# Combined pad-mounted transformer substation

**Who needs it, and why**
- Utilities and site developers who feed housing and light industry from a 10 kV cable ring.
- They want one factory-built outdoor unit, an oil-filled transformer with its high- and low-voltage switchgear, set on a pad in one lift.

**What it must do**
- 630 kVA, 10 kV ±2 × 2.5 % to 400 V, 50 Hz, Dyn11, impedance 4.5 %.
- Feed the transformer from ring cable A, B, both or neither. Switching is by hand under load, and its speed must not depend on the operator.
- Let a blown high-voltage fuse be changed from the front with the oil left in.
- Supply four outgoing 250 A circuits, with metering and at least 100 kvar of automatic power-factor correction.

**Limits**
- Shut: 3,000 mm long, 1,800 mm deep, 2,000 mm high at most.
- 4,000 kg at most with oil; lifted complete.
- Routine work from the front and one end only; the back faces a fence.
- Losses at full load: 8 kW at most.
- Must survive a bolted short circuit on the 400 V side (20 kA, 42 kA peak).
- Insulation: 75 kV impulse, 35 kV for one minute.
- Outdoors, −25 to 40 °C, IP43.
- Doors lock, and hold themselves open in a 15 m/s wind. With the doors open, no live 400 V metal can be touched.

**What it connects to**
- Ring: six single-core cables, 26 mm in diameter, with 200 A elbows to IEEE 386, from a pit below.
- Outgoing cables: 34 to 45 mm in diameter, from the same pit.
- Pad: M12 anchors.

**Volume and cost**
- 300 a year.
- A middle-priced product: first cost matters, but so do losses over its life.

**Design reasoning**

## What the ratings demand

- Currents: 630 kVA / (√3 × 400 V) = 909 A; at 10 kV, 36.4 A in the line and 21 A in each delta coil.
- Short circuit: 909 A / 0.045 = 20 kA, with a 42 kA peak. This sizes the coil supports.
- Losses set the copper sections and the cooling surface.
- The size limits and the fence behind set the layout.

## Where the tank goes

The tank stands behind a 2,550 × 750 mm cabinet, and its front plate is most of the back wall of the high-voltage (HV) and low-voltage (LV) rooms. The bushings pass straight through it. HV lies at the left, LV in the middle, and the capacitor bay at the right with its door in the end.

| Choice | Alternative | Why it loses |
|---|---|---|
| Tank behind the rooms | All in one row | 2,550 + 1,550 = 4,100 mm; 3,000 allowed |
| | Rooms at both ends of the tank | Needs access at both ends |
| Finned rear wall | Plain tank | Behind the cabinet even 3.0 × 1.05 × 2.0 m has only 10.2 m² of free wall: 680 W/m², twice what the fins carry |
| Copper coils | Aluminium, same sections | 6.0 kW × 1.64 = 9.8 kW; 8 allowed |
| Slanted fuse holders | Upright ones through the cover | Drawn from above, not from the front |

## Iron and copper for the 8 kW limit

The LV coil has 20 turns, so 231 V / 20 = 11.55 V a turn. The core's 318 cm² net then works at 11.55 / (4.44 × 50 × 0.0318) = 1.64 T. The HV coil has 866 turns at the middle tap.

The LV foil is 400 × 0.85 mm, or 2.7 A/mm²; the HV wire is 3.15 mm, also 2.7 A/mm². With mean turns of 0.83 and 1.09 m, the hot coils lose about 0.86 and 1.13 kW a phase, 6.0 kW in all. With iron, leads and stray loss I count on 6.9 kW.

## Coils that try to burst

In a short circuit, 42 kA × 20 turns over a height of 380 mm give 2.8 T between the windings, or 3.1 MPa. On an HV flat of 172 × 380 mm that is about 200 kN. Packers carry the LV flats to the limb. Pressboard 14 mm thick fills the gaps between coils, so neighbours support each other. The two outer flats have no neighbour, so two 100 × 50 × 8 hollow sections between 18 mm side plates back each one. Their moment is 100 kN × 219 mm = 21.9 kN m; on about 70 cm³ that is 313 MPa, against a yield of 345 in the 18 mm plates.

## Switching that ignores the hand

Each way of the ring, with its three cables, has its own three-pole switch under oil. The handle stretches a spring over dead centre, and the spring then throws the blades through 90°, in an estimated 30 ms. Blades driven directly would draw the arc for as long as the operator took.

The spring gives an estimated 8 to 10.4 N m, while contacts with a friction of 0.3 may take 9.2. So a spring alone isn't sure to open. A lever, the kicker, lets the handle force the rotor through 37° before it can reach OPEN; the blades part at 30°. The hand sets the speed only while they touch. Contacts and hub together take 6.5 N m at a friction of 0.2 and 9.2 at 0.3, so the hub's own share is 6.5 − 2 × 2.7 = 1.1. Once the blades part, the spring's 10.4 N m has only that to beat, and throws them.

## Holder mouths above the oil, contacts below it

The holders slope 40° upward. Their mouths lie at about 1,360 mm and the oil at 1,280 mm, so an open holder doesn't spill, while its contacts stay covered. The link draws 360 mm out to the front. Sand-filled fuses behind break up to 50 kA.

## Fins that must not balloon

The 36 fins give 36 × 2 × 0.25 × 0.92 = 16.6 m², and plain wall about 4 more: 340 W/m². At the relief valve's 50 kPa plus the oil's head, a 1.6 mm face 248 mm deep would reach 0.058 × 248² / (2 × 1.6²) ≈ 700 MPa. A 6 mm bar at half depth, spot-welded to both faces, halves the span and brings that to about 170.

## The 400 V side

Copper bars run from the bushings through current transformers to the main breaker, three busbars and five feeder breakers; the fifth feeds four 30 kvar capacitors. Braids keep strain off the porcelain. Steel covers keep fingers off the bars, but leave toggles, rail devices and test terminals within reach. A stainless plate round the bushings and aluminium plates round the cables keep closed steel rings from heating. A filter fan moves air from the bay up through the LV room.

## Pieces, materials, processes

At 300 a year, laser cutting, folding, sawing and welding need no costly tools. Moulds and dies stay with small repeated pieces.

| Family | Material | Process, and what it asks |
|---|---|---|
| Base | S235 channel | Sawn, drilled, welded |
| Tank, ribs, cover | S355, S235 | Laser, folded, sawn; the 40 mm hooks flame-cut; continuous welds, so paint follows |
| Fin wall | S235, 1.6 mm | Corrugated from coil |
| Cabinet, doors, roof | DC01, mostly 2 mm | Laser or turret, folded; 18 mm holes under wide washers absorb weld error |
| Core | Grain-oriented steel | Mitred strips, stacked |
| Coils | Copper, paper, pressboard | Wound; bonded in the drying oven |
| Coil blocks | Densified beech | Sawn, milled |
| Switch levers | S235, S355 | Laser-cut, tumbled, zinc plated |
| Switch insulation | Glass-fibre laminate, tube, pultrusion | Routed, cut, drilled |
| Bars in the LV room | Copper | Cut, bent, drilled, tinned |
| HV wells, LV bushings | Epoxy; porcelain | Cast round the stud; turned and fired |
| Gaskets | Nitrile | Cut from sheet |

Bought in: elbows and inserts, fuses, breakers, capacitors, contactors, meters, gauges, valves, locks, hinges, fan, braids and fasteners.

## Order of assembly

1. Weld base and tank; leak-test and paint.
2. Stack the core, lower the coils, clamp, braze and dry.
3. Lower this active part onto its floor pins.
4. Fit bushings, switches and fuses; connect from above and through a side handhole.
5. Close, and fill with degassed oil.
6. Slide the cabinet on and bolt it.
7. Lower in the LV rack; wire it; fit its covers, the top one from above.
8. Hang the doors, fit the roof; test.

## Check against the brief

The model that follows doesn't have the fuse interlock, the strips and plate that close the gaps at the top cover's ends, nor welds and a wall worked out for the lifting hooks. It can't be released without all three, nor before the points left open below are settled.

| Target | Verdict |
|---|---|
| 3,000 × 1,800 × 2,000 mm | Met: 2,650 × 1,620 × 1,765 |
| 4,000 kg | Met by estimate: 3,000 kg nominal, nearer 3,470 summed by piece; to be weighed |
| One lift | Missed until the welds and wall behind the hooks are worked out. At the 4,000 kg allowed, two hooks taking all carry 19.6 kN each. They are 40 mm thick, and see 19.6 kN × 33 mm / 8.0 cm³ = 81 MPa in bending and 10 of straight pull. Breaking, at 470, is 5.1 times as much, and lifting lugs want 5; hooks 15 mm thick would reach only 1.9. The welds, and the 6 mm wall with its 12 mm doubler, must take 19.6 kN × 115 mm = 2.3 kN m from each hook with the same margin; then the lift is to be tested |
| Front and one end | Met for routine work: handles, gauges, filler, drain and breakers are reached from the front, capacitors, their breakers and the fan from the right end |
| 630 kVA, ratio, taps | Ratio met: 866 / 20 = 43.3; taps met: 21.5 / 866 turns = 2.5 % a step; Dyn11, impedance and heating to be tested |
| Ring choice, switching speed | Choice met: each way has its own switch; speed by calculation the spring's own once the blades part, to be tested with stiff contacts too, as is breaking the ring's 200 A |
| Fuse change, oil left in | Missed for want of an interlock, and for the sand-filled fuses. The links in the slanted holders do come out from the front, with both switches open, the main breaker off in case a customer's generator feeds back, and the tank vented first. An interlock must hold the fuse latches shut until both switches are open, and the switches open until the latches are shut again. How it links two handles to three latches, and how it stands up to a forced handle, has to be worked out. Will the buyer accept sand-filled fuses that are changed from above, with roof and tank cover off? If not, they too must get holders that are drawn from the front. Until the answer is in, this stays open |
| Four 250 A circuits, metering, 100 kvar | Metering is fitted, and 4 × 30 = 120 kvar meets the 100. The full 250 A isn't shown: on a 40 °C day the LV room is reckoned at 50, and the breakers' rating at that heat has to be had from their maker; if it falls short, they must be larger. Together the circuits share the transformer's 909 A |
| 8 kW | Not shown: the transformer's 6.9 kW and 0.76 from LV gear, capacitors and fan make 7.7, of which 0.9 is a guess at iron, leads and stray loss. That share has to be worked out before release, and the whole tested |
| Short circuit | To be tested |
| 75 kV, 35 kV, IP43, −25 to 40 °C | To be tested |
| Doors | They lock; holding in wind to be tested |
| No live 400 V metal in reach | LV room: missed until the gaps at the top cover's ends are closed. The cover rises to 12 mm under the roof. If it ended below the door's header, a hand could reach up behind the header and over it, toward the instruments' terminals. The gap left round the roof's rib is 31 mm wide and about 50 tall; it stops a hand at the thumb, about 200 mm in, and the terminals are over 250 mm away. But the gaps at the cover's ends are 30 to 33 mm wide and about 90 tall, so a flat hand passes. Above the HV partition the roof's space is open too, about 50 mm high, and a hand can go round the cover there or come over from the HV room. Strips have to close both ends, with room for the lamps' wires, and a perforated plate the space above the partition, so that the air still gets out. The cover is lowered in before the roof, whose rear nuts are reached through the open meter panel and over the rack's beam. To be tested with the covers on and the meter panel shut. Capacitor bay: rests on the bought gear's own terminal covers; to be tested |
| Cables, anchors | Met: 26.4 mm grommets, 34 to 45 mm glands, eight 14 mm holes |
| Cost, 300 a year | Not costed: pieces, assembly hours and the losses over its life have to be priced before release |

Trade-offs I accept:

- The end beams have only about 10 % in hand.
- The window leaf opens 95°, not 105°, because the HV door sweeps past it.
- The terminals behind the ring bushings need the oil drained.
- About 1,650 pieces make assembly long.

design.py (build123d, millimetres) builds the pieces and their assembly, and ends with product, the parts list, where each made piece names the folder of its shop programs. Its other words: bodies: what moves as one, the first standing still; joins: how the copies of a body hold; joints: a tree, each at 0 in the pose drawn; stops: copies that meet at the end of a range; loops: pins that close a linkage; followers: pushed along until they touch; springs: their two ends; order: each copy with the way it comes from, and how far; show: about six seconds of the product at work; yearly: how many are made in a year; spec: the ratings, loads, sizes and flows of such a product; tools: tool points with their payload; harnesses: wires and cables with their ends, holds and runs, cut to length; fills: oil, gas, sand, potting or vacuum in a vessel, not drawn. Part 1 of 8:

FILE: design.py
"""Combined pad-mounted transformer substation, 630 kVA, 10/0.4 kV, ring fed.

The origin is the cabinet's front left corner on the floor; x runs along the front and y backward.
"""

from collections import namedtuple
from functools import cache
from math import asin, atan2, cos, degrees, dist, radians, sin, tan

from build123d import *


# Base of channel
BASE_H = 60
BASE_W, BASE_T = 40, 5
CROSS_RAIL_X = (930, 1480, 2070)
SKID_X = (600, 945, 1565)  # under the tank floor and the core's feet
FLANGE_HOLE = 22  # holes lie 22 inside the walls
FLOAT_HOLE, WIDE_WASHER = 18, (28, 2)  # where weldments meet, holes under wide washers and floating nuts give 5 each way
ANCHOR_X, ANCHOR_HOLE = (400, 1275, 2150), 14  # for the site's M12 anchors, reached from the cable pit

# Cabinet
CAB_L, CAB_D, EAVES = 2550, 750, 1700
WALL_H = EAVES - BASE_H
SHEET, FLANGE = 2, 40
LIP, BUTT = 16, 5  # a lip stands round each opening; the frame's members butt 5 outside it
OPEN_Z, HV_OPEN, LV_OPEN, BAY_OPEN = (140, 1660), (60, 865), (955, 2010), (125, 625)
MEETING = (1475, 1490)  # the lips stop where the two leaves meet
HV_WALL_X, BAY_WALL_X = 930, 2070  # partitions
PARTITION_BOLTS = [(672, z) for z in (250, 800, 1350)]
BAY_GROMMET, GROMMET_HOLE, EARTH_GROMMET = (268, 815), 64, (210, 690)
BOND_GROMMET, LIGHT_GROMMET, CONTROL_GROMMET, SMALL_GROMMET_HOLE = (360, 105), (350, 1620), (330, 1480), 28  # y and z
TIE_SLOT, TIE_BRIDGE = (4, 8), 10  # a cable tie goes through a pair of slots
LOUVRE_L, LOUVRE_W, LOUVRE_H, LOUVRE_PITCH, LOUVRE_COUNT = 75, 15, 7, 19, 15
LOUVRE_Z = (520, 1300)
END_LOUVRE_Y = [CAB_D / 2 + k * 205 for k in (-1, 0, 1)]
BAY_LOUVRE_X = (2135, 2455)
MESH_BORDER, MESH_T = 15, 1
TOP_RAIL_L = 700
CAB_FLOOR, MULLION_X = BASE_H + SHEET, (HV_OPEN[1] + LV_OPEN[0]) / 2
HV_LAMP, LV_LAMP, BAY_LAMP, LAMP_HOLES = (200, 1560), (100, 1350), (CAB_D / 2, 1560), 260  # y and z

# Roof
OVERHANG, FASCIA, RIDGE = 50, 45, 65
ROOF_L, ROOF_HALF = CAB_L + 2 * OVERHANG, CAB_D / 2 + OVERHANG
SOFFIT, RIDGE_R = OVERHANG + FLANGE, 10
ROOF_SHEET_L = ROOF_L / 2  # two sheets, butt-welded over a rib and ground flush
ROOF_RIB_X = [CAB_L / 2 - SHEET / 2 + k * 800 for k in (-1, 0, 1)]  # the last shuts the roof over the bay's partition
VENT_X, VENT_Y, VENT_L, VENT_W, VENT_PITCH, VENT_COUNT = (890, 1690), CAB_D + 22, 100, 30, 110, 6  # slots under the rear eave, between the ribs
ROOF_STUD_FRONT, ROOF_STUD_REAR = (150, 1100, 1850), (400, 1035, 1670)  # and one in the middle of each short rail

# Doors
DOOR_H, DOOR_Z, DOOR_PROUD, HV_DOOR_W, LEAF_W = 1570, 900, 25, 855, 550
DOOR_GAP, DOOR_SWING, STAY_SWING, ROD_SWING = 2, 105, 135, 95
WINDOW_SWING, WINDOW_STAY_U = 95, 283.5  # its stay's post stands further along, so that the open window leaf lets the HV door pass
STRIP_TONGUE, STRIP_PLAY = 25, 1  # the closing strip's ends pass between the lips
DOOR_INSIDE = DOOR_PROUD - SHEET
HINGE_X = (20, 915, 2050)
BAY_HINGE_Y = 665  # the capacitor bay opens at the right end
HINGE_OFFSET, HINGE_OUT, HINGE_D, HINGE_L, KNUCKLE = 15, 12, 16, 62, 21
HINGE_Z = [DOOR_Z + k * 672 for k in (-1, 0, 1)]
SEAL_EDGE, SEAL_W, SEAL_T = 14, 20, 10  # the lip squeezes it 30 %
WINDOW_W, WINDOW_H, WINDOW_R, WINDOW_Z, WINDOW_RUBBER = 284, 268, 55, 1407, 16
PANE_T, PANE_INSET, CUT_INSET, RUBBER_T, RETAINER_INSET = 8.8, 10, 6, 14, 20
SIGN_W, SIGN_H, SIGN_FOOT, SIGN_Z = 138, 162, 42, 1414
LOCK_W, LOCK_H, HV_LOCK_U, LEAF_LOCK_U = 80, 165, 777, 457  # u runs along a door from its hinge
SPINDLE_UP, LIFT_PIN, LOCK_LIFT = 45, (61, -1), 25
LOCK_TUB, LOCK_SCREWS = (68, 153), [(0, -50), (0, -10)]
CAM_DEPTH, CAM_THROW, CAM_REACH, CAM_T, LINK_T = 32, 30, 100, 6, 4
KEEPER_SIDE, ROD_GUIDE_Z, ROD_BITE = [(30, 0), (30, 2.5), (14, 5)], (165, 1635), 24
ROD_W, ROD_TIP, ROD_BEVEL = 30, 1, 15  # the rods' ends are ground to a ramp
STAY_ON_DOOR, STAY_ON_FLOOR = (130, 26), (260, 52)  # along the door and behind its hinge
STAY_POST_L, STAY_POST_H, STAY_POST_W, STAY_T, STAY_BRACKET_L, STAY_NOTCH = 140, 100, 50, 6, 150, 8
STAY_POST_U = (STAY_ON_FLOOR[0], WINDOW_STAY_U, STAY_ON_FLOOR[0], STAY_ON_FLOOR[0])
STAY_POST_X = [x + hand * u for x, hand, u in zip(HINGE_X, (1, 1, -1), STAY_POST_U)]
STAY_POST_Y, STAY_Z, REAR_BOLT_X = BAY_HINGE_Y - STAY_ON_FLOOR[0], CAB_FLOOR + STAY_POST_H, (STAY_POST_X[0], CAB_L - STAY_POST_X[0])
DOOR_SWITCH_U, DOOR_SWITCH_Z, DOOR_SWITCH_OUT, DOOR_SWITCH_PRESS, SWITCH_BRACKET_T = 350, 1640, 6, 4, 4
BRAID_U, BRAID_Z, EARTH_BOSS_L = (80, 0), (420, 620), 20  # on the door and on the frame

# Tank; its front plate is the back of the HV and LV rooms
TANK_LEFT, TANK_D = 260, 560
TANK_L = 1550
TANK_X, TANK_RIGHT = TANK_LEFT + TANK_L / 2, TANK_LEFT + TANK_L
FACE = CAB_D + 2  # a foam strip lies between cabinet and tank
REAR = FACE + TANK_D
FLOOR_T, FLOOR_SIDE, FLOOR_BACK = 8, 22, 33
FLOOR_Z, SKID_END = BASE_H + FLOOR_T, REAR + FLOOR_BACK - BASE_W
FRONT_T, SHELL_T, SHELL_R, POCKET_T, FRONT_TOP = 6, 6, 12, 5, 1590
COVER_TOP, COVER_OVER, SKIRT_H = 1512, 51, 36
COVER_T, SKIRT_T, RIM_W, RIM_T, FRONT_RIM, COVER_GAP, COVER_GASKET = 8, 4, 50, 12, (40, 25), 5, 6
COVER_Z = COVER_TOP - COVER_T
RIM_TOP = COVER_Z - COVER_GAP
INNER_L, INNER_D, INNER_FACE = TANK_L - 2 * SHELL_T, TANK_D - FRONT_T - SHELL_T, FACE + FRONT_T
COVER_L, COVER_D = TANK_L + 2 * COVER_OVER, TANK_D - FRONT_T + COVER_OVER
RIM_BOLT_OUT, COVER_PITCH, COVER_HOLE, GASKET_STOP_W = 23, 114, 14, 6  # the holes leave 2 each way for the weldment
SIDE_BOLT_Y = [25 + 105 * k for k in range(5)]  # from the front plate
REAR_RIM_BOLTS = [(k * COVER_PITCH, INNER_D + SHELL_T + RIM_BOLT_OUT) for k in range(-7, 8)]
RIM_BOLTS = REAR_RIM_BOLTS + [(s * (TANK_L / 2 + RIM_BOLT_OUT), y) for s in (-1, 1) for y in SIDE_BOLT_Y]
COVER_BOLTS = [(k * COVER_PITCH, FRONT_RIM[0] / 2) for k in range(-6, 7)]
TANK_BOLT_Z, TANK_SHOULDER = (200, 600, 1000, 1400), FACE - CAB_D + SHEET
TANK_BOLTS = [(x, z) for x in (TANK_LEFT - FLANGE / 2, TANK_RIGHT + FLANGE / 2) for z in TANK_BOLT_Z]
TOP_BOLTS = [(TANK_X + k * 210, FRONT_TOP - FLANGE / 2) for k in (-3, -1, 1, 3)]
RELIEF_KPA, OIL_LEVEL, OIL_LITRES = 50, 1280, 855  # at 20 C, under 184 litres of gas; the fuse holders' terminals stay covered in frost
HV_RIB_Z, LV_RIB_Z, RIB_T, RIB_W, POST_W = (450, 1140), (450, 780, 1110), 16, 60, 100  # they bear the relief valve's setting
HANDHOLE, HANDHOLE_SIZE, HANDHOLE_RIM, HANDHOLE_T = (960, 710), 265, 35, 16  # y and z in the left wall, beside the terminals of wells and taps
HANDHOLE_BOLTS = [(a * (HANDHOLE_SIZE + HANDHOLE_RIM) / 6, b * (HANDHOLE_SIZE + HANDHOLE_RIM) / 6) for a in (-3, -1, 1, 3) for b in (-3, -1, 1, 3) if 3 in (abs(a), abs(b))]
HANDHOLE_GASKET, HANDHOLE_GAP, HANDHOLE_SHOULDER = 8, 6.5, 13.5  # squeezed 19 % by torque; the bolts' shoulders leave 1 to take up
HANDHOLE_EDGE, TONGUE_W, TONGUE_L, TONGUE_V = HANDHOLE_SIZE / 2 + HANDHOLE_RIM, 30, 12, (-60, 60)
GUARD_H, GUARD_OUT, GUARD_BACK, GUARD_NUT_HOLE = 360, 44, HANDHOLE[0] + HANDHOLE_EDGE + 5.5, 28
GUARD_STUDS = [(TANK_LEFT - FLANGE / 2, HANDHOLE[1] + v) for v in TONGUE_V]
SIDE_RIB, DOUBLER_H, DOUBLER_T = 20, 200, 12
REAR_RIB_H, REAR_RIB_W, REAR_RIB_T, REAR_RIB_END, REAR_RIB_GAP = 120, 90, 6, TANK_L / 2 - 8, 10
HOOK_T, HOOK_Z, HOOK_INSET = 40, 1352, 74
STIFFENER_L, STIFFENER_H, STIFFENER_D, STIFFENER_Z = 400, 205, 20, 1018
STIFFENER_T, STAND_T, LUG_T, FLOOR_PIN_D, FLOOR_PIN_SHANK = 3, 3, 10, 20, 45
GASKET, SQUEEZED = 3, 2.5  # flat nitrile gaskets, free and fitted
CUT_PLAY = 0.2  # for what is let into a laser-cut opening

# Cooling bank: 36 x 2 x 0.25 x 0.92 = 16.5 m2
BANK_Z, BANK_H, GUARD_INSET = 320, 960, 5
FIN_DEPTH = 250
FIN_T, FIN_GAP, FIN_PITCH, FIN_COUNT, FIN_END, FIN_RIM = 1.6, 6, 40, 36, 25, 20
FIN_WALL_L = 2 * FIN_END + (FIN_COUNT - 1) * FIN_PITCH + FIN_GAP + 2 * FIN_T
PORT_PITCH, PORT_W, PORT_ROWS = 6 * FIN_PITCH, 208, ((360, 655), (705, 893), (943, 1240))  # openings in the shell, which ties the fins at both ends and between the rows
TIE_L, TIE_W, TIE_T = TANK_L - 4 * GUARD_INSET, 25, 6
FIN_STAY_L = 800  # the oil passes round its ends
GUARD_D = FIN_DEPTH + TIE_T + SHEET
SLOT_L, SLOT_W, SLOT_PITCH, SLOT_COUNT, SLOT_Y = 47, 5, 10.6, 80, 138

# Active part: 318 cm2 of iron, 11.55 V a turn, 1.64 T; 20 turns of foil 400 x 0.85, 866 (+-2 x 21.5) turns of wire 3.15
LV_TURNS, LV_FOIL, HV_TURNS, HV_WIRE, CORE_SHEET = 20, 0.85, 909, 3.15, 0.27
CORE_X, CORE_Y, LIMB_PITCH, WINDOW = 1275, 1075, 310, 460
PACKETS = ((150, 170), (130, 210), (100, 234))  # strip width, and the stack out to that packet
LIMB_W, STACK = PACKETS[0][0], PACKETS[-1][1]
LIMB_X = [k * LIMB_PITCH for k in (-1, 0, 1)]
FOOT_L, FOOT_PIN, PAD_T, LINER_T = 440, 200, 4, 1.5
CLAMP_L, CLAMP_H, CLAMP_W, CLAMP_T = 1020, 140, 60, 6
CLAMP_Y, CLAMP_HOLE_Y = STACK / 2 + LINER_T, 150
YOKE_STUD_X, TIE_ROD_X, CORE_STAY_X, CORE_LUG_X = 420, 480, PORT_PITCH, 390
FOOT_TOP = FLOOR_Z + BASE_W
YOKE_Z = (FOOT_TOP + PAD_T + LIMB_W / 2, FOOT_TOP + PAD_T + 1.5 * LIMB_W + WINDOW)
CORE_Z = sum(YOKE_Z) / 2
CLAMP_TOP = 2 * CORE_Z - FOOT_TOP
EYE_W, EYE_D, EYE_R, COIL_H, LV_H, HV_H = 156, 240, 42, 420, 400, 380
FORMER, LV_BUILD, BARRIER, HV_BUILD = (0, 2), (2, 26), (30, 32), (36, 70)  # outward from the eye
# Ten turns of foil and paper, and four layers of wire, lie on each side of a winding's own duct; at 1.2 kW/m2 the copper is 12 K over the oil
LV_DUCT, INNER_DUCT, OUTER_DUCT, HV_DUCT = (12, 16), (LV_BUILD[1], BARRIER[0]), (BARRIER[1], HV_BUILD[0]), (51, 55)
STICK_W, STICK_PITCH, STICK_PAPER, CROSSOVER_W = 6, 25, 0.5, 16
# In a short circuit 3.2 MPa press the coils' long flats apart: the LV bears on the limb, the HV on its neighbour or on an end beam
COIL_HALF, COIL_FLAT = EYE_W / 2 + HV_BUILD[1], EYE_D - 2 * EYE_R
PHASE_BARRIER_T, PACKER_T = LIMB_PITCH - 2 * COIL_HALF, (EYE_W - LIMB_W) / 2
BEAM_W, BEAM_D, BEAM_T, BEAM_L, CHEEK_T, CHEEK_EAR, YOKE_STUD_HOLE = 100, 50, 8, 560, 18, 28, 22
BEAM_X = LIMB_PITCH + COIL_HALF + PHASE_BARRIER_T
BLOCK_W, BLOCK_D, BLOCK_AT, BLOCK_GROOVE = 90, 70, (83, 156), (10, 8, 32)  # oil grooves: width, depth and pitch
BLOCK_H, PHASE_BARRIER_W = CORE_Z - COIL_H / 2 - FOOT_TOP - CLAMP_H, 300
LEAD_W, LEAD_T, LEAD_X, BAR_R = 30, 10, 19, 12
START_Y, FINISH_Y, STAR_Z, LEAD_BOLT_Z = -193, -217, 806, (930, 960)
RISER_W, RISER_T = 60, 6
BOSS_D, BOSS_L, STAY_PAD_L, STAY_RISE = 32, 35, 16, 42
TAKE_UP = 4  # slots in stays and risers give so much each way
STAY_FLOAT = 2  # a stay slides so far each way on its bolt's shoulder, so that the wall breathes without moving the core
RISER_FOOT, BRAID_LAP = 1075, 40
LEAD_CLEAT_X, LEAD_CLEAT_Y, LEAD_CLEAT_T, LEAD_BOLT_Y = (-455, *[s * LIMB_PITCH / 2 for s in (-1, 1)]), (818, 920), 20, 908
CLAMP_GAP, CLEAT_SHORT, CLEAT_THREAD = CLAMP_TOP - FOOT_TOP - 2 * CLAMP_H, 8, 22  # the cleats end short of the top clamp, which bears on the coils alone
GUSSET_X, GUSSET_T = TIE_ROD_X + 16, 10
HV_LEAD_Y, HV_LEAD_HOLE, TAP_LEAD_HOLE = 838, 8.5, 19  # the tap bundles pass the coils at 21
COIL_END_Z, DELTA_Z, LINE_Z, TAP_LEAD_Z = 650, 680, (615, 585), (CORE_Z, 425, 385)
GUIDE_X, GUIDE_HOLES, GUIDE_W, GUIDE_BOLTS = 880, (25, 0, -25), 76, 30
GUIDE_Z = (CLAMP_TOP, CLAMP_TOP - CLAMP_H + CLAMP_T)
BRACE_X, BRACE_TAB = [x + LEAD_X for x in LIMB_X], 40
LINE_BOARD_X, LINE_BOARD_Z, LINE_BOSSES = (450, 835), (1090, 1202), [(470, 1184), (695, 1184)]
LINE_LEVELS, LASHING_X = (1110, 1140, 1170), [(560, 660, 755), (690, 780), (815,)]

# HV room: places on the front plate, as x and z
HV_X = 565
WELLS = [(HV_X + s * (238 - 84 * k), 880 - 140 * k) for s in (-1, 1) for k in range(3)]  # ways A and B
WELL_HOLE, WELL_CIRCLE, WELL_FLAT, INCH_3_8 = 65, 111, 30, 9.525  # IEEE 386 bushing well
WELL_FLANGE, WELL_MOUTH, WELL_FLOOR, WELL_TAIL, WELL_CLAMP_T = SQUEEZED + 12, 22, -36, -80, 4
CONE_FOOT, CONE_L, ELBOW_OUT, ELBOW_LEG = 62, 48, 140, 190  # cone A
PARKING = [(x + (36 if x > HV_X else -36), z - 105) for x, z in WELLS]  # one under each well, clear of the other cables
BAIL_X, BAIL_D, BAIL_T, ELBOW_BACK, INSERT_GRIP, RING_CABLE_D = 54, 4, 3, 172, 0.4, 26
STAND_W, STAND_H, STAND_L = 56, 24, 44
SWITCH_APART, SWITCH_Z, TAP = 110, 1010, (HV_X, 800)
SWITCHES = [(HV_X - SWITCH_APART, SWITCH_Z), (HV_X + SWITCH_APART, SWITCH_Z)]
FUSE_X = [HV_X + k * 130 for k in (-1, 0, 1)]
POCKET_Z, POCKET_L, POCKET_HALF, FUSE_SLANT = 1300, 400, 70, 40  # 50 degrees off the wall: drawn right out, a latch's eye is still under the door's header
POCKET_RIDGE = (-POCKET_HALF * cos(radians(2 * FUSE_SLANT)), POCKET_HALF * sin(radians(2 * FUSE_SLANT)))
LEVEL_GAUGE, LEVEL_BOLTS = (830, OIL_LEVEL), 127
THERMOMETER, PRESSURE_GAUGE, RELIEF, FILLER, DRAIN = (830, 1060), (315, 1368), (830, 1455), (315, 1440), (540, 110)
PORT_L, NIPPLE_L, G_HALF, G_ONE = 20, 45, 20.955, 33.249  # ISO 228 pipe threads
VALVE_L, VALVE_THREAD, DRAIN_BORE, GAUGE_BOSS_D, FILLER_BOSS_D = 74, 16, 25, 36, 50
EARTH_BOSSES = [(HV_X - 200, 300), (HV_X + 200, 300)]
SCREEN_X = [s * 50 * k for s in (-1, 1) for k in (3, 2, 1)]  # along the earth bar
BOARD_BOSSES = [(HV_X - 170, 1300), (HV_X + 170, 1300), (TANK_X - 2 * PORT_PITCH, 680)]
BOARD_T, BACKUP_Z, BACKUP_BODY, BACKUP_D, CAP_D, CAP_L, CLIP_RISE, CLIP_TAIL = 10, 950, 292, 85, 45, 33, 50, 42  # HV fuse 292
CLIP_OFFSET = (BACKUP_BODY + CAP_L) / 2
BOARD_Y = REAR - SHELL_T - BOSS_L - BOARD_T

# Load switches and tap changer; z counts outward from the front plate's face
SHAFT_D, SQUARE, HUB_D, HUB_L, GLAND_NOSE, END_FLOAT = 16, 16, 30, 39.5, 22, 0.5
GLAND_D, GLAND_FLAT, INDEX_HOLE, LOCK_DOG, LOCK_SCREW_D, LOCK_SCREW_L = 30, 13.5, 7.5, (7, 5), 10, 35
FRAME_Z, FRAME_T, LEVER_T, INDEX_T, HANDLE_T = -20, 4, 5, 6, 10
CRANK_Z, HANDLE_Z = FRAME_Z - FRAME_T - END_FLOAT, GLAND_NOSE + END_FLOAT
DECK_W, DECK_H, DECK_T, DECK_PITCH = 190, 140, 6, 60
POST_D, POST_L, POST_CIRCLE, FIRST_GAP, TAP_GAP = 18, 46, 90, 90, 105
CRANK_R, ARM_R, ARM_W, HANDLE_W, TOGGLE_PIN_D, TOGGLE_PIN_L = 20, 110, 48, 24, 12, 29
# The spring pulls 890 N at dead centre, and gives 8 N m when 35 degrees past it and 10.4 at 60; blades and hub take 6.5 at a friction of 0.2, and 9.2 at 0.3
CRANK_SWING, ROTOR_SWING, TOGGLE_COILS, TOGGLE_FREE = 160, 90, 13, 84
# The handle reaches its open stop and lock-out hole only when the kicker has forced the rotor through 37 degrees; the blades part at 30
CRANK_W, CRANK_NOSE, KICKER_EDGES, KICKER_HUB_D, KICKER_TIP_W = 28, 44, (-19, 3), 25, 16
ROTOR_BUSH_D, BLADE_HUB_D, KICKER_BORE = 34, 34, POST_D + 0.2
CRANK_ANGLE, ARM_ANGLE = 90 - CRANK_SWING / 2, ROTOR_SWING / 2 - 90
POST_ANGLE = -ARM_ANGLE - degrees(asin((POST_D + ARM_W) / 2 / POST_CIRCLE))  # the lower posts stop the arm
BEARING_Z = FRAME_Z - FRAME_T - POST_L
ARM_Z, SPRING_Z = BEARING_Z + END_FLOAT, BEARING_Z + POST_L / 2
DECK_Z = [BEARING_Z - DECK_T - FIRST_GAP - k * DECK_PITCH for k in range(3)]
TAP_DECK_Z = [FRAME_Z - FRAME_T - TAP_GAP - k * DECK_PITCH for k in range(3)]
CONTACT_W, CONTACT_T, CONTACT_R, RIVET_R, TERMINAL_R = 20, 5, (38, 94), 65, 84  # open, each pole has two gaps of 21
BLADE_L, BLADE_T, PRESS_SPRING_L, END_BUSH_L = 104, 3, 18, 70
WEAR_TRAVEL, TIP_W, HORN_L, HORN_EDGE = 1.5, 7, 18, (0.8, 2.8)  # the spring follows 1.5 of wear, and then still gives 80 N
SLEEVE_L = DECK_PITCH - PRESS_SPRING_L - 2 * BLADE_T - CONTACT_T
TAP_STEP, TAP_R, TAP_HEAD, INDEX_R, STOP_R, STOP_D = 45, 42, 3, 42, 45, 12
PRESS_COILS, PRESS_FREE = 2.5, 26  # a contact spring is squeezed 8 and gives 100 N
HEEL_R, TAP_SLEEVE_L, TAP_HEAD_D = 21, 35, 19
RING_LANE, WING_Y, WING_H = 162, 55, 30  # the ring leads' cleats lie on wings of the tap decks
RING_CLEAT_W, RING_CLEAT_L, RING_HOLES, RING_HOLE = 28, 98, (22, 22 + DECK_PITCH), 14.5
TAP_NECK = (15.08, DECK_T + 1)  # knurled; it stands out of the deck's back, and the lug lies on its copper
TOGGLE_SPRING_D, TOGGLE_WIRE, TOGGLE_HEAD_D, PRESS_WIRE, HANDLE_SQUARE, SLEEVE_BORE = 34, 5.3, 16, 2.8, 11, 23
TAP_ANGLES = [90 + (k - 2.5) * TAP_STEP for k in range(6)]
HUB_PIN, SHAFT_IN_HUB, ROD_IN_POST, ROD_HOLE = 15, 30, 20, 10.5
ROTOR_STACK = 3 * DECK_PITCH + END_BUSH_L
TAP_PIN_Z = [TAP_DECK_Z[0] + TAP_HEAD + BLADE_T + PRESS_SPRING_L + TAP_SLEEVE_L / 2 - k * DECK_PITCH - CRANK_Z + HUB_L for k in range(4)]  # from the hub's end

# Bayonet fuses; z counts outward along the holder from its seat
HOLDER_BORE, HOLDER_TOP, HOLDER_END, HOLDER_THREAD = 38, 45, -330, 56
HOLDER_D, COLLAR_END, COLLAR_FLANGE, HOLDER_NUT_D, HOLDER_NUT_H = 50, -26, SQUEEZED + 10, 72, 15
TERMINAL_D, TERMINAL_BORE, TERMINAL_SEAT, TERMINAL_TOP = 13, 6.4, 17.5, 26.5  # from the holder's axis
FINGERS, FINGER_L, FINGER_T, FINGER_SLIT, FINGER_PRESS = 8, 20, 0.8, 1, 0.25
CONTACT_BORE, CONTACT_RING_Z, FINGER_Z, LATCH_W, LATCH_FORK = 24, (-12, 8), (-34, -5), 28, 12.6  # z from the terminal screw
HOLDER_CONTACT_Z, LINK_TOP, LINK_L, LINK_D = (-184, -274), -195, 115, 22
STEM_DISC, STOPPER_Z, STOPPER_L, LATCH_PIN_Z, LATCH_THROW, FUSE_DRAW = 14, (20, 40), 22.5, 59, 2, 360
LATCH_HEEL, LATCH_SWING = 12, 100
NECK_R, SHOULDER_R, SHOULDER_Z, CAP_SPIGOT = 28, 33, (22.5, 26, 36), 37.6  # the shoulder that the latch hooks under: root, edge and top
LATCH_EYE, LATCH_HOOK, HOOK_FOOT, HOOK_FACE = 52, (28.5, 34, 40), 15, (21.6, 25.5)  # the hook's tip, throat and back; it lies 1.2 under the shoulder

# LV bushings 1 kV 1250 A, with NEMA two-hole spades
BUSHING_Z, BUSHING_PITCH, BUSHING_HOLE, STEM_D, STEM_NUT, WASHER_T = 1220, 130, 56, 30, 15, 4
MAIN_X, NEUTRAL_X = CORE_X + LEAD_X, 1700
BUSHING_X = [MAIN_X + k * BUSHING_PITCH for k in (-1, 0, 1)] + [NEUTRAL_X]
INSET_X, INSET_H = (BUSHING_X[0] - 70, NEUTRAL_X + 70), 140  # stainless, so that no steel ring closes round a phase
PORCELAIN_OUT, PORCELAIN_IN, PORCELAIN_BORE, STEM_ENDS = 44, -38, 34, (-86, 110)
SHANK_D, SHANK_Z, STEM_RELIEF = 32, (PORCELAIN_IN - WASHER_T, 50), (27, 3)  # the plain shank runs on 5 beyond the seal
SEAL_RECESS, STEM_SEAL, SEAL_FITTED, STEM_CAP_T = (44, 5.5), (41, 31.5, 8), 6.5, 10  # squeezed 19 %, the seal fills 93 % of its recess
SEAL_SEAT = PORCELAIN_OUT - SEAL_RECESS[1]
RISER_OUT = PORCELAIN_IN - WASHER_T - STEM_NUT
STEM_NUT_OUT = SEAL_SEAT + SEAL_FITTED + STEM_CAP_T
SPADE_OUT = STEM_NUT_OUT + STEM_NUT + 2  # a turn clear of the nut that squeezes the gaskets
SPADE_W, SPADE_T, SPADE_BOSS, NEMA_HOLE, SPADE_HOLES = 70, 12, (45, 40), 14.3, (138, 138 + 44.45)
SPADE_SLIT, PINCH_SCREWS = (7, 9), [(25, SPADE_OUT + z) for z in (10, 30)]

# LV rack
Breaker = namedtuple("Breaker", "w h d pitch holes screw pad fixings")
MAIN, FEEDER = Breaker(210, 327, 147, 70, 200, 12, 8, 4), Breaker(105, 161, 86, 35, 110, 8, 4, 2)
MAIN_Z, FEEDER_Z, FEEDER_X = 1010, 440, (1105, 1570, 1680, 1790, 1900)  # the last feeds the capacitors
BREAKER_FRONT, BREAKER_SEAT, TOGGLE_SWING, TOGGLE_DEPTH = 183, 40, 30, 25
RACK_Y, RACK_X, RACK_TOP, UPRIGHT_X = 380, (975, 2005), 1640, (1000, 1500, 1980)
RACK_W, RACK_D, RACK_T, RACK_FOOT_T, RACK_STUD_X = 50, 40, 3, 6, (1100, 1570, 1900)
UPRIGHT_T, COLLAR_D, COLLAR_H = 6, 8, 2  # collars are drawn from the sheet for M5
RACK_MID, RACK_L = sum(RACK_X) / 2, RACK_X[1] - RACK_X[0]
CLEAT_HOLE, HAT_FLANGE, MAIN_HAT, FEEDER_HAT = 22, 25, 290, 148
BUS_W, BUS_T, BUS_Z, NEUTRAL_Z, EARTH_Z, INSULATOR_H = 60, 10, (760, 680, 600), 230, 150, 40
BUS_Y = RACK_Y - INSULATOR_H - BUS_T
DROPPER_W, PAIR, EARTH_W, EARTH_T, BOND_X = 50, (-12, 12), 30, 10, 1050
EARTH_LINK_X, EARTH_LINK_W, EARTH_LINK_T, PANEL_EARTH = 1300, 40, 5, (1450, 1420)
STRAP_X, AUX_FUSE = 1230, ((-33, -11), 60, 55)  # the fuse holders lie beside the bolts that hold them on the bars
CT_Y, CT_T = 424, 30
BAR_END, BAR_LAP, BRAID_BOW, BRAID_SCREWS = 486, 44, 40, (-15, 15)  # the bars stop short of the spades, and braids bridge the gap
SHIFT_Y, SUPPORT_L, SUPPORT_T, SUPPORT_THREAD = (325, 385), 260, 25, 21  # where the bars close up to the breaker's pitch
SUPPORT_Y, SUPPORT_Z, SUPPORT_PITCH = sum(SHIFT_Y) / 2, MAIN_Z + MAIN_HAT / 2, (MAIN.pitch + BUSHING_PITCH) / 2
NEUTRAL_POST_Z = SUPPORT_Z + 14
PANEL_X, PANEL_BOLT_X, PANEL_BOLT_IN = (965, 2000), (980, 1985), 50
PANEL_Z, METER_PANEL_Z = {"feeder": (CAB_FLOOR + 8, 815), "main": (820, 1285), "top": (1602, 1638)}, (1290, 1598)
TOP_COVER_END, TOP_COVER_Z = 2040, 1742  # the top cover runs on beyond its bolted strip, to the right and to 12 under the roof
PANEL_MID_Z, PANEL_RIM, PANEL_SWING, PANEL_LATCH_X, PANEL_LATCH_L = sum(METER_PANEL_Z) / 2, 22, 84.9, 1060, 18  # the meter panel swings out to the jamb
PANEL_HINGE_X, PANEL_HINGE_Z, PANEL_TIE = PANEL_X[1] + HINGE_OFFSET, (1340, 1548), (1960, 1420)
SHIELD_X, SHIELD_T, SHIELD_TOP, SHIELD_BOLT_Z = (985, 1915), 1.5, 1635, (1400, 1600)
PANEL_Y = BREAKER_FRONT - 2 * SHEET
METER, METER_HOLES = (1205, 1445), [(0, 125), (-70, -125), (70, -125)]
METER_ENTRY_Z, LOOM_Z, LOOM_TIE_X, AUX_TIES = 1365, 1330, (1830, 1695, 1555, 1355), [(x, 1135) for x in (1530, 1635, 1746)]
AUX_Y, AUX_WINDOW_H = PANEL_Y + 55, 46  # the rail gear's noses stand through the main cover
INSTRUMENTS = [(x, 1480) for x in (1600, 1730, 1860)]
RAIL_L, RAIL_HOLES, AUX_RAIL = 400, (-175, 175), (1750, MAIN_Z)
Duct = namedtuple("Duct", "length w h gaps")
LINK_DUCT, BEAM_DUCT, LINK_DUCT_Z = Duct(360, 40, 50, [(-164, -116)]), Duct(840, 25, 30, []), 895
DUCT_WALL, DUCT_SLOT, DUCT_PITCH = 1.5, 8, 20
HEATER_X, HEATER_L, HEATER_HOLES = 1350, 130, 145
SURGE_X, SURGE_RAIL_L, SURGE_RAIL_HOLES = 1212, 100, (-25, 25)  # right under the busbars
SURGE_TAP_X = (1175, SURGE_X, 1249, SURGE_X)  # on the three busbars and the neutral bar
HV_PLATE, LV_PLATE, GLAND_PLATE_T = (HV_X, FACE - ELBOW_OUT, 590, 136), (1450, 240, 820, 200), 3  # middle and size

# Capacitor bay
BAY_PLATE_Z, BAY_PLATE_L, BAY_HAT, BAY_HAT_D, BAY_RAILS, BAY_STUDS = 1150, 480, 420, 150, (110, -90), (-200, 200)
SHELF_Z, SHELF_L, SHELF_D, SHELF_T, SHELF_STUD, CAN_OUT = 450, 520, 220, 3, 55, 140
FEED_PITCH, FEED_TIE_Z, FEED_TIES = 18, (360, 600), [(BAY_GROMMET[0] + 45 * k, 975) for k in (-1, 0, 1)]
CONTROL_TIES, RAIL_SHIFT = [(595, 1310), (595, 1210)], (0, 0, 67.5, 0)
CAN_D, CAN_H, CAN_PLACES = 116, 280, (-195, -65, 65, 195)
# The fan draws 300 m3/h in through the bay's louvres and drives it up the LV room and out under the rear eave:
# 760 W from gear, capacitors and fan and 440 W from the tank then warm the room by 10 K
FAN, FAN_FRAME, FAN_CUTOUT, FAN_DEEP = (580, 245), 323, 292, 118  # y and z, under the shelf

# Standard fasteners by thread: across flats, height, flange
HEX_NUTS = {8: (13, 6.8), INCH_3_8: (14.3, 8.3), 10: (16, 8.4), 12: (18, 10.8), 16: (24, 14.8), 20: (30, 18), 22: (27, 5), 30: (46, 15), 63: (70, 5)}
FLANGE_NUTS = {6: (10, 6, 14.2), 8: (13, 8, 17.9), 10: (15, 10, 21.8), 12: (18, 12, 26)}
FLANGE_BOLTS = {5: (8, 5.4, 11.8), 6: (10, 6.6, 14.2), 8: (13, 8.1, 18), 10: (15, 9.2, 22.3), 12: (16, 11.5, 26.6)}
CONICAL_WASHERS = {6: (14, 1.5), 8: (18, 2), 10: (23, 2.5), 12: (29, 3), 16: (39, 4), 20: (45, 5), 30: (56, 4)}
PITCH = {4: 0.7, 5: 0.8, 6: 1, 8: 1.25, INCH_3_8: 1.588, 10: 1.5, 12: 1.75, 16: 2, 20: 2.5, 22: 1.5, G_HALF: 1.814, 30: 2, G_ONE: 2.309, 56: 2, 63: 1.5}

CUT, KEEP, MIDDLE = Mode.SUBTRACT, Mode.INTERSECT, ((0, 0),)


# ---- Sketches and features. Across X a sketch has the axes y, z; across Y x, z; across Z x, y.


def polar(r, angle):
    return r * cos(radians(angle)), r * sin(radians(angle))


def about(size, middle=0):
    return middle - size / 2, middle + size / 2


def shifted(points, u, v):
    return [(a - u, b - v) for a, b in points]


def outline(*corners):
    """A polygon; a third number rounds its corner."""
    with BuildSketch() as sketch:
        Polygon(*[c[:2] for c in corners], align=None)
        for u, v, radius in [c for c in corners if len(c) == 3]:
            fillet(sketch.vertices().sort_by_distance((u, v, 0))[0], radius)
    return sketch.sketch


def oblong(w, h, r=0, at=MIDDLE):
    with BuildSketch() as sketch:
        with Locations(*at):
            RectangleRounded(w, h, r) if r else Rectangle(w, h)
    return sketch.sketch


def circles(d, at=MIDDLE):
    with BuildSketch() as sketch:
        with Locations(*at):
            Circle(d / 2)
    return sketch.sketch


def slot(w, a, b):
    with BuildSketch() as sketch:
        with Locations(((a[0] + b[0]) / 2, (a[1] + b[1]) / 2)):
            SlotCenterToCenter(dist(a, b), w, rotation=degrees(atan2(b[1] - a[1], b[0] - a[0])))
    return sketch.sketch


def hexagon(flats, at=MIDDLE):
    with BuildSketch() as sketch:
        with Locations(*at):
            RegularPolygon(flats / 2, 6, major_radius=False)
    return sketch.sketch


def tie_slots(places):
    """Pairs of slots for the ties of upright looms."""
    return oblong(*TIE_SLOT, 1, [(u, v) for middle, v in places for u in about(TIE_BRIDGE + TIE_SLOT[0], middle)])


def folded(line, t=SHEET, r=None):
    """The section of a bent sheet or bar; the metal lies to the left of the line. The inside radius is r, or a corner's third number."""
    points = [Vector(p[:2]) for p in line]
    ways = [(b - a).normalized() for a, b in zip(points, points[1:])]
    near, far = [], []
    for corner, point, before, after in zip(line, points, ways[:1] + ways, ways + ways[-1:]):
        across = point + Vector(0, 0, 1).cross(before + after) * (t / (1 + before.dot(after)))
        turn, inside = before.cross(after).Z, corner[2] if len(corner) == 3 else r or t
        radii = [(), ()] if abs(turn) < 1e-9 else [(inside + t,), (inside,)] if turn > 0 else [(inside,), (inside + t,)]
        near.append((point.X, point.Y, *radii[0]))
        far.append((across.X, across.Y, *radii[1]))
    return outline(*near, *far[::-1])


def channel(h=BASE_H, w=BASE_W, t=BASE_T):
    return outline((0, 0), (w, 0), (w, t), (t, t), (t, h - t), (w, h - t), (w, h), (0, h))


def hat(crown, depth, flange, t=SHEET):
    half = crown / 2 - t
    return folded([(-crown / 2 - flange, 0), (-half, 0), (-half, depth - t), (half, depth - t), (half, 0), (crown / 2 + flange, 0)], t)


def prism(sketch, start, end, along="Z", mode=Mode.ADD):
    """Extrudes a sketch between two places on an axis."""
    plane, sign = {"X": (Plane.YZ, 1), "Y": (Plane.XZ, -1), "Z": (Plane.XY, 1)}[along]
    extrude(plane.offset(sign * min(start, end)) * sketch, amount=abs(end - start), dir=plane.z_dir * sign, mode=mode)


def drill(d, start, end, at=MIDDLE, along="Z"):
    prism(circles(d, at), start, end, along, CUT)


def block(xs, ys, zs, mode=Mode.ADD):
    with Locations((min(xs), min(ys), min(zs))):
        Box(*[abs(b - a) for a, b in (xs, ys, zs)], align=Align.MIN, mode=mode)


def turned(*profile, mode=Mode.ADD):
    """Revolves a profile of radius and z."""
    revolve(Plane.XZ * outline(*profile), Axis.Z, mode=mode)


def threaded_end(d, shoulder, tip):
    """The profile of a stud from its shoulder, through the relief, to the middle of its chamfered tip."""
    way, root, relief = 1 if tip > shoulder else -1, round(d / 2 - 0.75 * PITCH[d], 1), 2.5
    return [(root, shoulder), (root, shoulder + way * relief), (d / 2, shoulder + way * relief), (d / 2, tip - way), (d / 2 - 1, tip), (0, tip)]


def ring(outer, bore, length):
    with BuildPart() as part:
        with BuildSketch():
            Circle(outer / 2)
            Circle(bore / 2, mode=CUT)
        extrude(amount=length)
    return part.part


def pan(w, h, depth):
    """A sheet with four flanges toward -z, relieved at the corners; its outer face is z = 0."""
    bend = 2 * SHEET
    with BuildPart() as part:
        for size, other, along in ((w, h, "Y"), (h, w, "X")):
            prism(folded([(size / 2, -depth), (size / 2, 0), (-size / 2, 0), (-size / 2, -depth)]), *about(other - 2 * bend), along)
        for s in (-1, 1):
            block((s * w / 2, s * (w / 2 - SHEET)), about(h), (-depth, -bend))
            block(about(w - bend - 0.6), (s * h / 2, s * (h / 2 - SHEET)), (-depth, -bend))
    return part.part


def facing(x, y, z, turn=0):
    """A place on an upright face: X to the right, Y up, Z outward. It looks to the front, or turned 90 to the right."""
    return Pos(x, y, z) * Rot(0, 0, turn) * Rot(90, 0, 0)


def press_louvres(columns):
    """Columns of hoods, open below."""
    with BuildPart() as hood:
        prism(outline((-LOUVRE_W / 2, -SHEET), (LOUVRE_W / 2, -SHEET), (LOUVRE_W / 2, 0), (-LOUVRE_W / 2, LOUVRE_H)), *about(LOUVRE_L), "X")
        wide, narrow = LOUVRE_L / 2 + SHEET, LOUVRE_L / 2 - LOUVRE_H
        prism(outline((-wide, -SHEET), (wide, -SHEET), (narrow, LOUVRE_H), (-narrow, LOUVRE_H)), *about(LOUVRE_W), "Y", KEEP)
    places = [column * Pos(0, (k - (LOUVRE_COUNT - 1) / 2) * LOUVRE_PITCH) for column in columns for k in range(LOUVRE_COUNT)]
    with Locations(*places):
        add(hood.part)
    with Locations(*[place * Pos(0, 0, -SHEET) for place in places]):
        add(hood.part, mode=CUT)


# ---- Base


def mitred_rail(length):
    with BuildPart() as rail:
        prism(channel(), *about(length), "X")
        prism(outline((-length / 2, 0), (length / 2, 0), (length / 2 - BASE_W, BASE_W), (BASE_W - length / 2, BASE_W)), 0, BASE_H, mode=KEEP)
    return rail.part


def make_base_long_rail():
    with BuildPart() as rail:
        add(mitred_rail(CAB_L))
        drill(FLOAT_HOLE, BASE_H - BASE_T, BASE_H, [(x - CAB_L / 2, FLANGE_HOLE) for x in (*STAY_POST_X, REAR_BOLT_X[1])])
        drill(ANCHOR_HOLE, 0, BASE_T, [(x - CAB_L / 2, FLANGE_HOLE) for x in ANCHOR_X])
    return rail.part


def make_base_end_rail():
    with BuildPart() as rail:
        add(mitred_rail(CAB_D))
        drill(FLOAT_HOLE, BASE_H - BASE_T, BASE_H, [(STAY_POST_Y - CAB_D / 2, FLANGE_HOLE)])
    return rail.part


def make_base_cross_rail():
    with BuildPart() as rail:
        prism(channel(), *about(CAB_D - 2 * BASE_W), "X")
    return rail.part


def make_tank_skid():
    with BuildPart() as skid:
        prism(channel(), *about(SKID_END - CAB_D), "X")
    return skid.part


def make_tank_rear_rail():
    with BuildPart() as rail:
        prism(channel(), *about(TANK_L + 2 * FLOOR_SIDE), "X")
        drill(ANCHOR_HOLE, 0, BASE_T, [(x, FLANGE_HOLE) for x in about(TANK_L - 100)])
    return rail.part


# ---- Tank


def make_tank_floor():
    with BuildPart() as floor:
        block(about(TANK_L + 2 * FLOOR_SIDE), (0, TANK_D + FLOOR_BACK), (0, FLOOR_T))
    return floor.part


def make_floor_pin():
    with BuildPart() as pin:
        turned((0, 0), (FLOOR_PIN_D / 2, 0), (FLOOR_PIN_D / 2, FLOOR_PIN_SHANK), (5, 58), (0, 58))
    return pin.part


def handhole_shape(out, at=MIDDLE):
    return oblong(HANDHOLE_SIZE + 2 * out, HANDHOLE_SIZE + 2 * out, 15, at)


def make_tank_shell():
    half, deep = TANK_L / 2, TANK_D - FRONT_T
    with BuildPart() as shell:
        prism(folded([(half, 0), (half, deep), (-half, deep), (-half, 0)], SHELL_T, SHELL_R), 0, RIM_TOP - RIM_T - FLOOR_Z)
        for low, high in PORT_ROWS:
            ports = [((k - 2.5) * PORT_PITCH, (low + high) / 2 - FLOOR_Z) for k in range(6)]
            prism(oblong(PORT_W, high - low, 4, ports), deep - SHELL_T, deep, "Y", CUT)
        prism(handhole_shape(0, shifted([HANDHOLE], INNER_FACE, FLOOR_Z)), -half, SHELL_T - half, "X", CUT)
    return shell.part


def handhole_plate(thickness, hole, opened=True):
    with BuildPart() as plate:
        prism(handhole_shape(HANDHOLE_RIM), 0, thickness)
        drill(hole, 0, thickness, HANDHOLE_BOLTS)
        if opened:
            prism(handhole_shape(0), 0, thickness, mode=CUT)
    return plate.part


def make_handhole_frame():
    """Welded on inside and outside, so that its threads stay dry."""
    return handhole_plate(HANDHOLE_T, 10)


def make_handhole_gasket():
    return handhole_plate(HANDHOLE_GASKET, COVER_HOLE)


def make_handhole_cover():
    """Two tongues on its rear edge hold the guard."""
    with BuildPart() as cover:
        add(handhole_plate(COVER_T, COVER_HOLE, opened=False))
        prism(oblong(2 * TONGUE_L, TONGUE_W, 4, [(-HANDHOLE_EDGE, v) for v in TONGUE_V]) - handhole_shape(HANDHOLE_RIM), 0, COVER_T)
    return cover.part

def make_handhole_guard():
    """A pan over the handhole's bolts. It slides forward onto the cover's tongues, and its two studs are nutted inside the locked HV room; rain drains at its open corners."""
    half = (GUARD_BACK - INNER_FACE) / 2
    tongues = [(v, HANDHOLE_T + HANDHOLE_GAP + COVER_T / 2 - GUARD_OUT) for v in TONGUE_V]
    with BuildPart() as guard:
        add(pan(2 * half, GUARD_H, GUARD_OUT - 1))
        prism(oblong(TONGUE_W + 6, COVER_T + 4, 1, tongues), -half, SHEET - half, "X", CUT)
        drill(8, half - SHEET, half, [(v, FLANGE / 2 - GUARD_OUT) for v in TONGUE_V], "X")
        drill(12, half - SHEET, half, [(TANK_BOLT_Z[1] - HANDHOLE[1], FLANGE / 2 - GUARD_OUT)], "X")  # clears a tank bolt's tip
    return guard.part


def make_tank_front():
    level = [(LEVEL_GAUGE[0], z) for z in about(LEVEL_BOLTS, LEVEL_GAUGE[1])]
    studs = [(x + u, z + v) for x, z in WELLS for u, v in WELL_STUDS]  # seal-welded from behind
    holes = {WELL_HOLE: WELLS, INCH_3_8: studs, 6: TANK_BOLTS + TOP_BOLTS, 30: [FILLER], 18: [THERMOMETER, PRESSURE_GAUGE, RELIEF], 12.5: level, DRAIN_BORE: [DRAIN],
             10: GUARD_STUDS}
    with BuildPart() as plate:
        block(about(TANK_L + 2 * FLANGE), (0, FRONT_TOP - FLOOR_Z), (-FRONT_T, 0))
        for d, places in holes.items():
            drill(d, -FRONT_T, 0, shifted(places, TANK_X, FLOOR_Z))
        for x, z in shifted([*SWITCHES, TAP], TANK_X, FLOOR_Z):
            prism(Pos(x, z) * gland_hole(), -FRONT_T, 0, mode=CUT)
        prism(oblong(POCKET_L - 10, 2 * POCKET_HALF - 8, 5, [(HV_X - TANK_X, POCKET_Z - FLOOR_Z)]), -FRONT_T, 0, mode=CUT)
        prism(oblong(INSET_X[1] - INSET_X[0], INSET_H, 10, [(sum(INSET_X) / 2 - TANK_X, BUSHING_Z - FLOOR_Z)]), -FRONT_T, 0, mode=CUT)
    return plate.part


def make_bushing_plate():
    with BuildPart() as plate:
        prism(oblong(INSET_X[1] - INSET_X[0] - 2 * CUT_PLAY, INSET_H - 2 * CUT_PLAY, 10), -FRONT_T, 0)
        drill(BUSHING_HOLE, -FRONT_T, 0, [(x - sum(INSET_X) / 2, 0) for x in BUSHING_X])  # tank hole 1/1250
    return plate.part


def make_fuse_pocket():
    edge = POCKET_HALF + 35
    with BuildPart() as pocket:
        prism(folded([(-edge, 0), (-POCKET_HALF, 0), POCKET_RIDGE, (POCKET_HALF, 0), (edge, 0)], POCKET_T, 6), *about(POCKET_L), "X")
        with Locations(*[fuse_seat(x) for x in FUSE_X]):
            Cylinder(HOLDER_THREAD / 2 + 0.5, 2 * POCKET_T, mode=CUT)
    return pocket.part


def fuse_seat(x):
    """The middle of the pocket's upper face, seen from the pocket."""
    return Pos(x - HV_X, (POCKET_HALF + POCKET_RIDGE[0]) / 2, POCKET_RIDGE[1] / 2) * Rot(-FUSE_SLANT, 0, 0) * Pos(0, 0, POCKET_T)


def make_pocket_end():
    size = POCKET_HALF + 12
    with BuildPart() as end:
        prism(outline((-size, 0), (size, 0), (size, 5), (POCKET_RIDGE[0], size + 5, 12), (-size, 5)), *about(POCKET_T), "X")
    return end.part


def make_tank_post():
    with BuildPart() as post:
        block((0, RIB_T), (-POST_W, 0), (0, FRONT_TOP - FLANGE - BUTT - FLOOR_Z))
        drill(8, 0, RIB_T, shifted(PARTITION_BOLTS, FACE, FLOOR_Z), "X")
    return post.part


def make_hv_rib():
    with BuildPart() as rib:
        block((TANK_LEFT + 10 - HV_WALL_X - SHEET, 0), (-RIB_W, 0), about(RIB_T))
    return rib.part


def make_lv_rib():
    with BuildPart() as rib:
        block((0, TANK_RIGHT - 10 - HV_WALL_X - SHEET - RIB_T), (-RIB_W, 0), about(RIB_T))
    return rib.part


def make_side_rib():
    with BuildPart() as rib:
        block(about(SIDE_RIB), (0, INNER_D - SHELL_R), about(SIDE_RIB))
    return rib.part


def make_rear_rib():
    """A channel, welded on by its toes from corner to corner; one runs above the fins and one below them. Its ends slope at 45 degrees."""
    (low, high), end = about(REAR_RIB_H), REAR_RIB_END
    slope = REAR_RIB_W - REAR_RIB_T - SHELL_R
    side = [(end, 0), (end - slope, slope), (end - slope, REAR_RIB_W)]
    with BuildPart() as rib:
        prism(folded([(0, low), (REAR_RIB_W, low), (REAR_RIB_W, high), (0, high)], REAR_RIB_T, SHELL_R), -end, end, "X")
        prism(outline(*side, *[(-x, y) for x, y in side[::-1]]), low, high, mode=KEEP)
    return rib.part


def make_rib_cap():
    """Seal-welded into a rear rib's end."""
    low, high, deep = *about(REAR_RIB_H - 2 * (REAR_RIB_T + CUT_PLAY)), REAR_RIB_W - REAR_RIB_T - CUT_PLAY
    with BuildPart() as cap:
        prism(outline((0, low), (deep, low, SHELL_R), (deep, high, SHELL_R), (0, high)), *about(REAR_RIB_T), "X")
    return cap.part


def make_hook_doubler():
    """Inside the wall; it spreads the pull of two lifting hooks."""
    with BuildPart() as doubler:
        block(about(DOUBLER_T), (0, INNER_D - SHELL_R), (-DOUBLER_H, 0))
    return doubler.part


def make_side_stiffener():
    low, high = about(STIFFENER_H)
    with BuildPart() as stiffener:
        prism(folded([(high, 0), (high, STIFFENER_D), (low, STIFFENER_D), (low, 0)], STIFFENER_T, 2 * STIFFENER_T), *about(STIFFENER_L), "X")
    return stiffener.part


def make_lifting_hook():
    with BuildPart() as hook:
        shape = outline((0, 0), (16, 0, 8), (124, 114, 9), (124, 70), (133, 62), (151, 62, 3), (151, 133, 8), (86, 133, 8), (70, 106, 8), (0, 106))
        prism(shape, *about(HOOK_T), "Y")
    return hook.part


def make_rear_rim():
    with BuildPart() as rim:
        block(about(INNER_L + 2 * RIM_W), (0, RIM_W), (-RIM_T, 0))
        drill(COVER_HOLE, -RIM_T, 0, shifted(REAR_RIM_BOLTS, 0, INNER_D))
    return rim.part


def make_side_rim():
    with BuildPart() as rim:
        block((0, RIM_W), (0, INNER_D), about(RIM_T))
        drill(COVER_HOLE, *about(RIM_T), [(SHELL_T + RIM_BOLT_OUT, y) for y in SIDE_BOLT_Y])
    return rim.part


def make_front_rim():
    with BuildPart() as rim:
        block(about(INNER_L), (0, FRONT_RIM[0]), (-FRONT_RIM[1], 0))
        drill(10, -15, 0, COVER_BOLTS)  # blind, so that the tank stays tight
        drill(8.5, -19.5, 0, COVER_BOLTS)
    return rim.part


def gasket_stop(length):
    """A bar on the rim; it stops the gasket's squeeze."""
    with BuildPart() as bar:
        block(about(length), (0, GASKET_STOP_W), (0, COVER_GAP))
    return bar.part


def make_gasket_stop():
    return gasket_stop(INNER_L)


def make_side_gasket_stop():
    return gasket_stop(INNER_D)


def make_cover_gasket():
    edge = GASKET_STOP_W + 2
    with BuildPart() as gasket:
        block(about(INNER_L + 2 * (RIM_W - edge)), (edge, INNER_D + RIM_W - edge), about(COVER_GASKET))
        block(about(INNER_L), (FRONT_RIM[0], INNER_D), about(COVER_GASKET), CUT)
        drill(12, *about(COVER_GASKET), RIM_BOLTS + COVER_BOLTS)
    return gasket.part


def make_tank_cover():
    with BuildPart() as cover:
        block(about(COVER_L), (1, COVER_D), (0, COVER_T))
        drill(COVER_HOLE, 0, COVER_T, COVER_BOLTS)
        drill(10, 0, COVER_T, RIM_BOLTS)  # tapped; the skirt hides these bolts
    return cover.part


def make_rear_skirt():
    with BuildPart() as skirt:
        block(about(COVER_L - 2 * SKIRT_T), (-SKIRT_T, 0), (-SKIRT_H, 0))
    return skirt.part


def make_side_skirt():
    with BuildPart() as skirt:
        block(about(SKIRT_T), (1, COVER_D), (-SKIRT_H, 0))
    return skirt.part


def make_lifting_lug():
    with BuildPart() as lug:
        prism(outline((-30, 0), (30, 0), (30, 70, 25), (-30, 70, 25)), *about(LUG_T), "Y")
        drill(28, *about(LUG_T), [(0, 40)], "Y")
    return lug.part


def make_fin_wall():
    fins = [(FIN_END + FIN_T + FIN_GAP / 2 + k * FIN_PITCH, BANK_H / 2) for k in range(FIN_COUNT)]
    high = BANK_H - 2 * FIN_RIM
    with BuildPart() as wall:
        block((0, FIN_WALL_L), (0, FIN_T), (0, BANK_H))
        prism(oblong(FIN_GAP + 2 * FIN_T, high, at=fins), FIN_T, FIN_DEPTH, "Y")
        prism(oblong(FIN_GAP, high - 2 * FIN_T, at=fins), 0, FIN_DEPTH - FIN_T, "Y", CUT)
    return wall.part
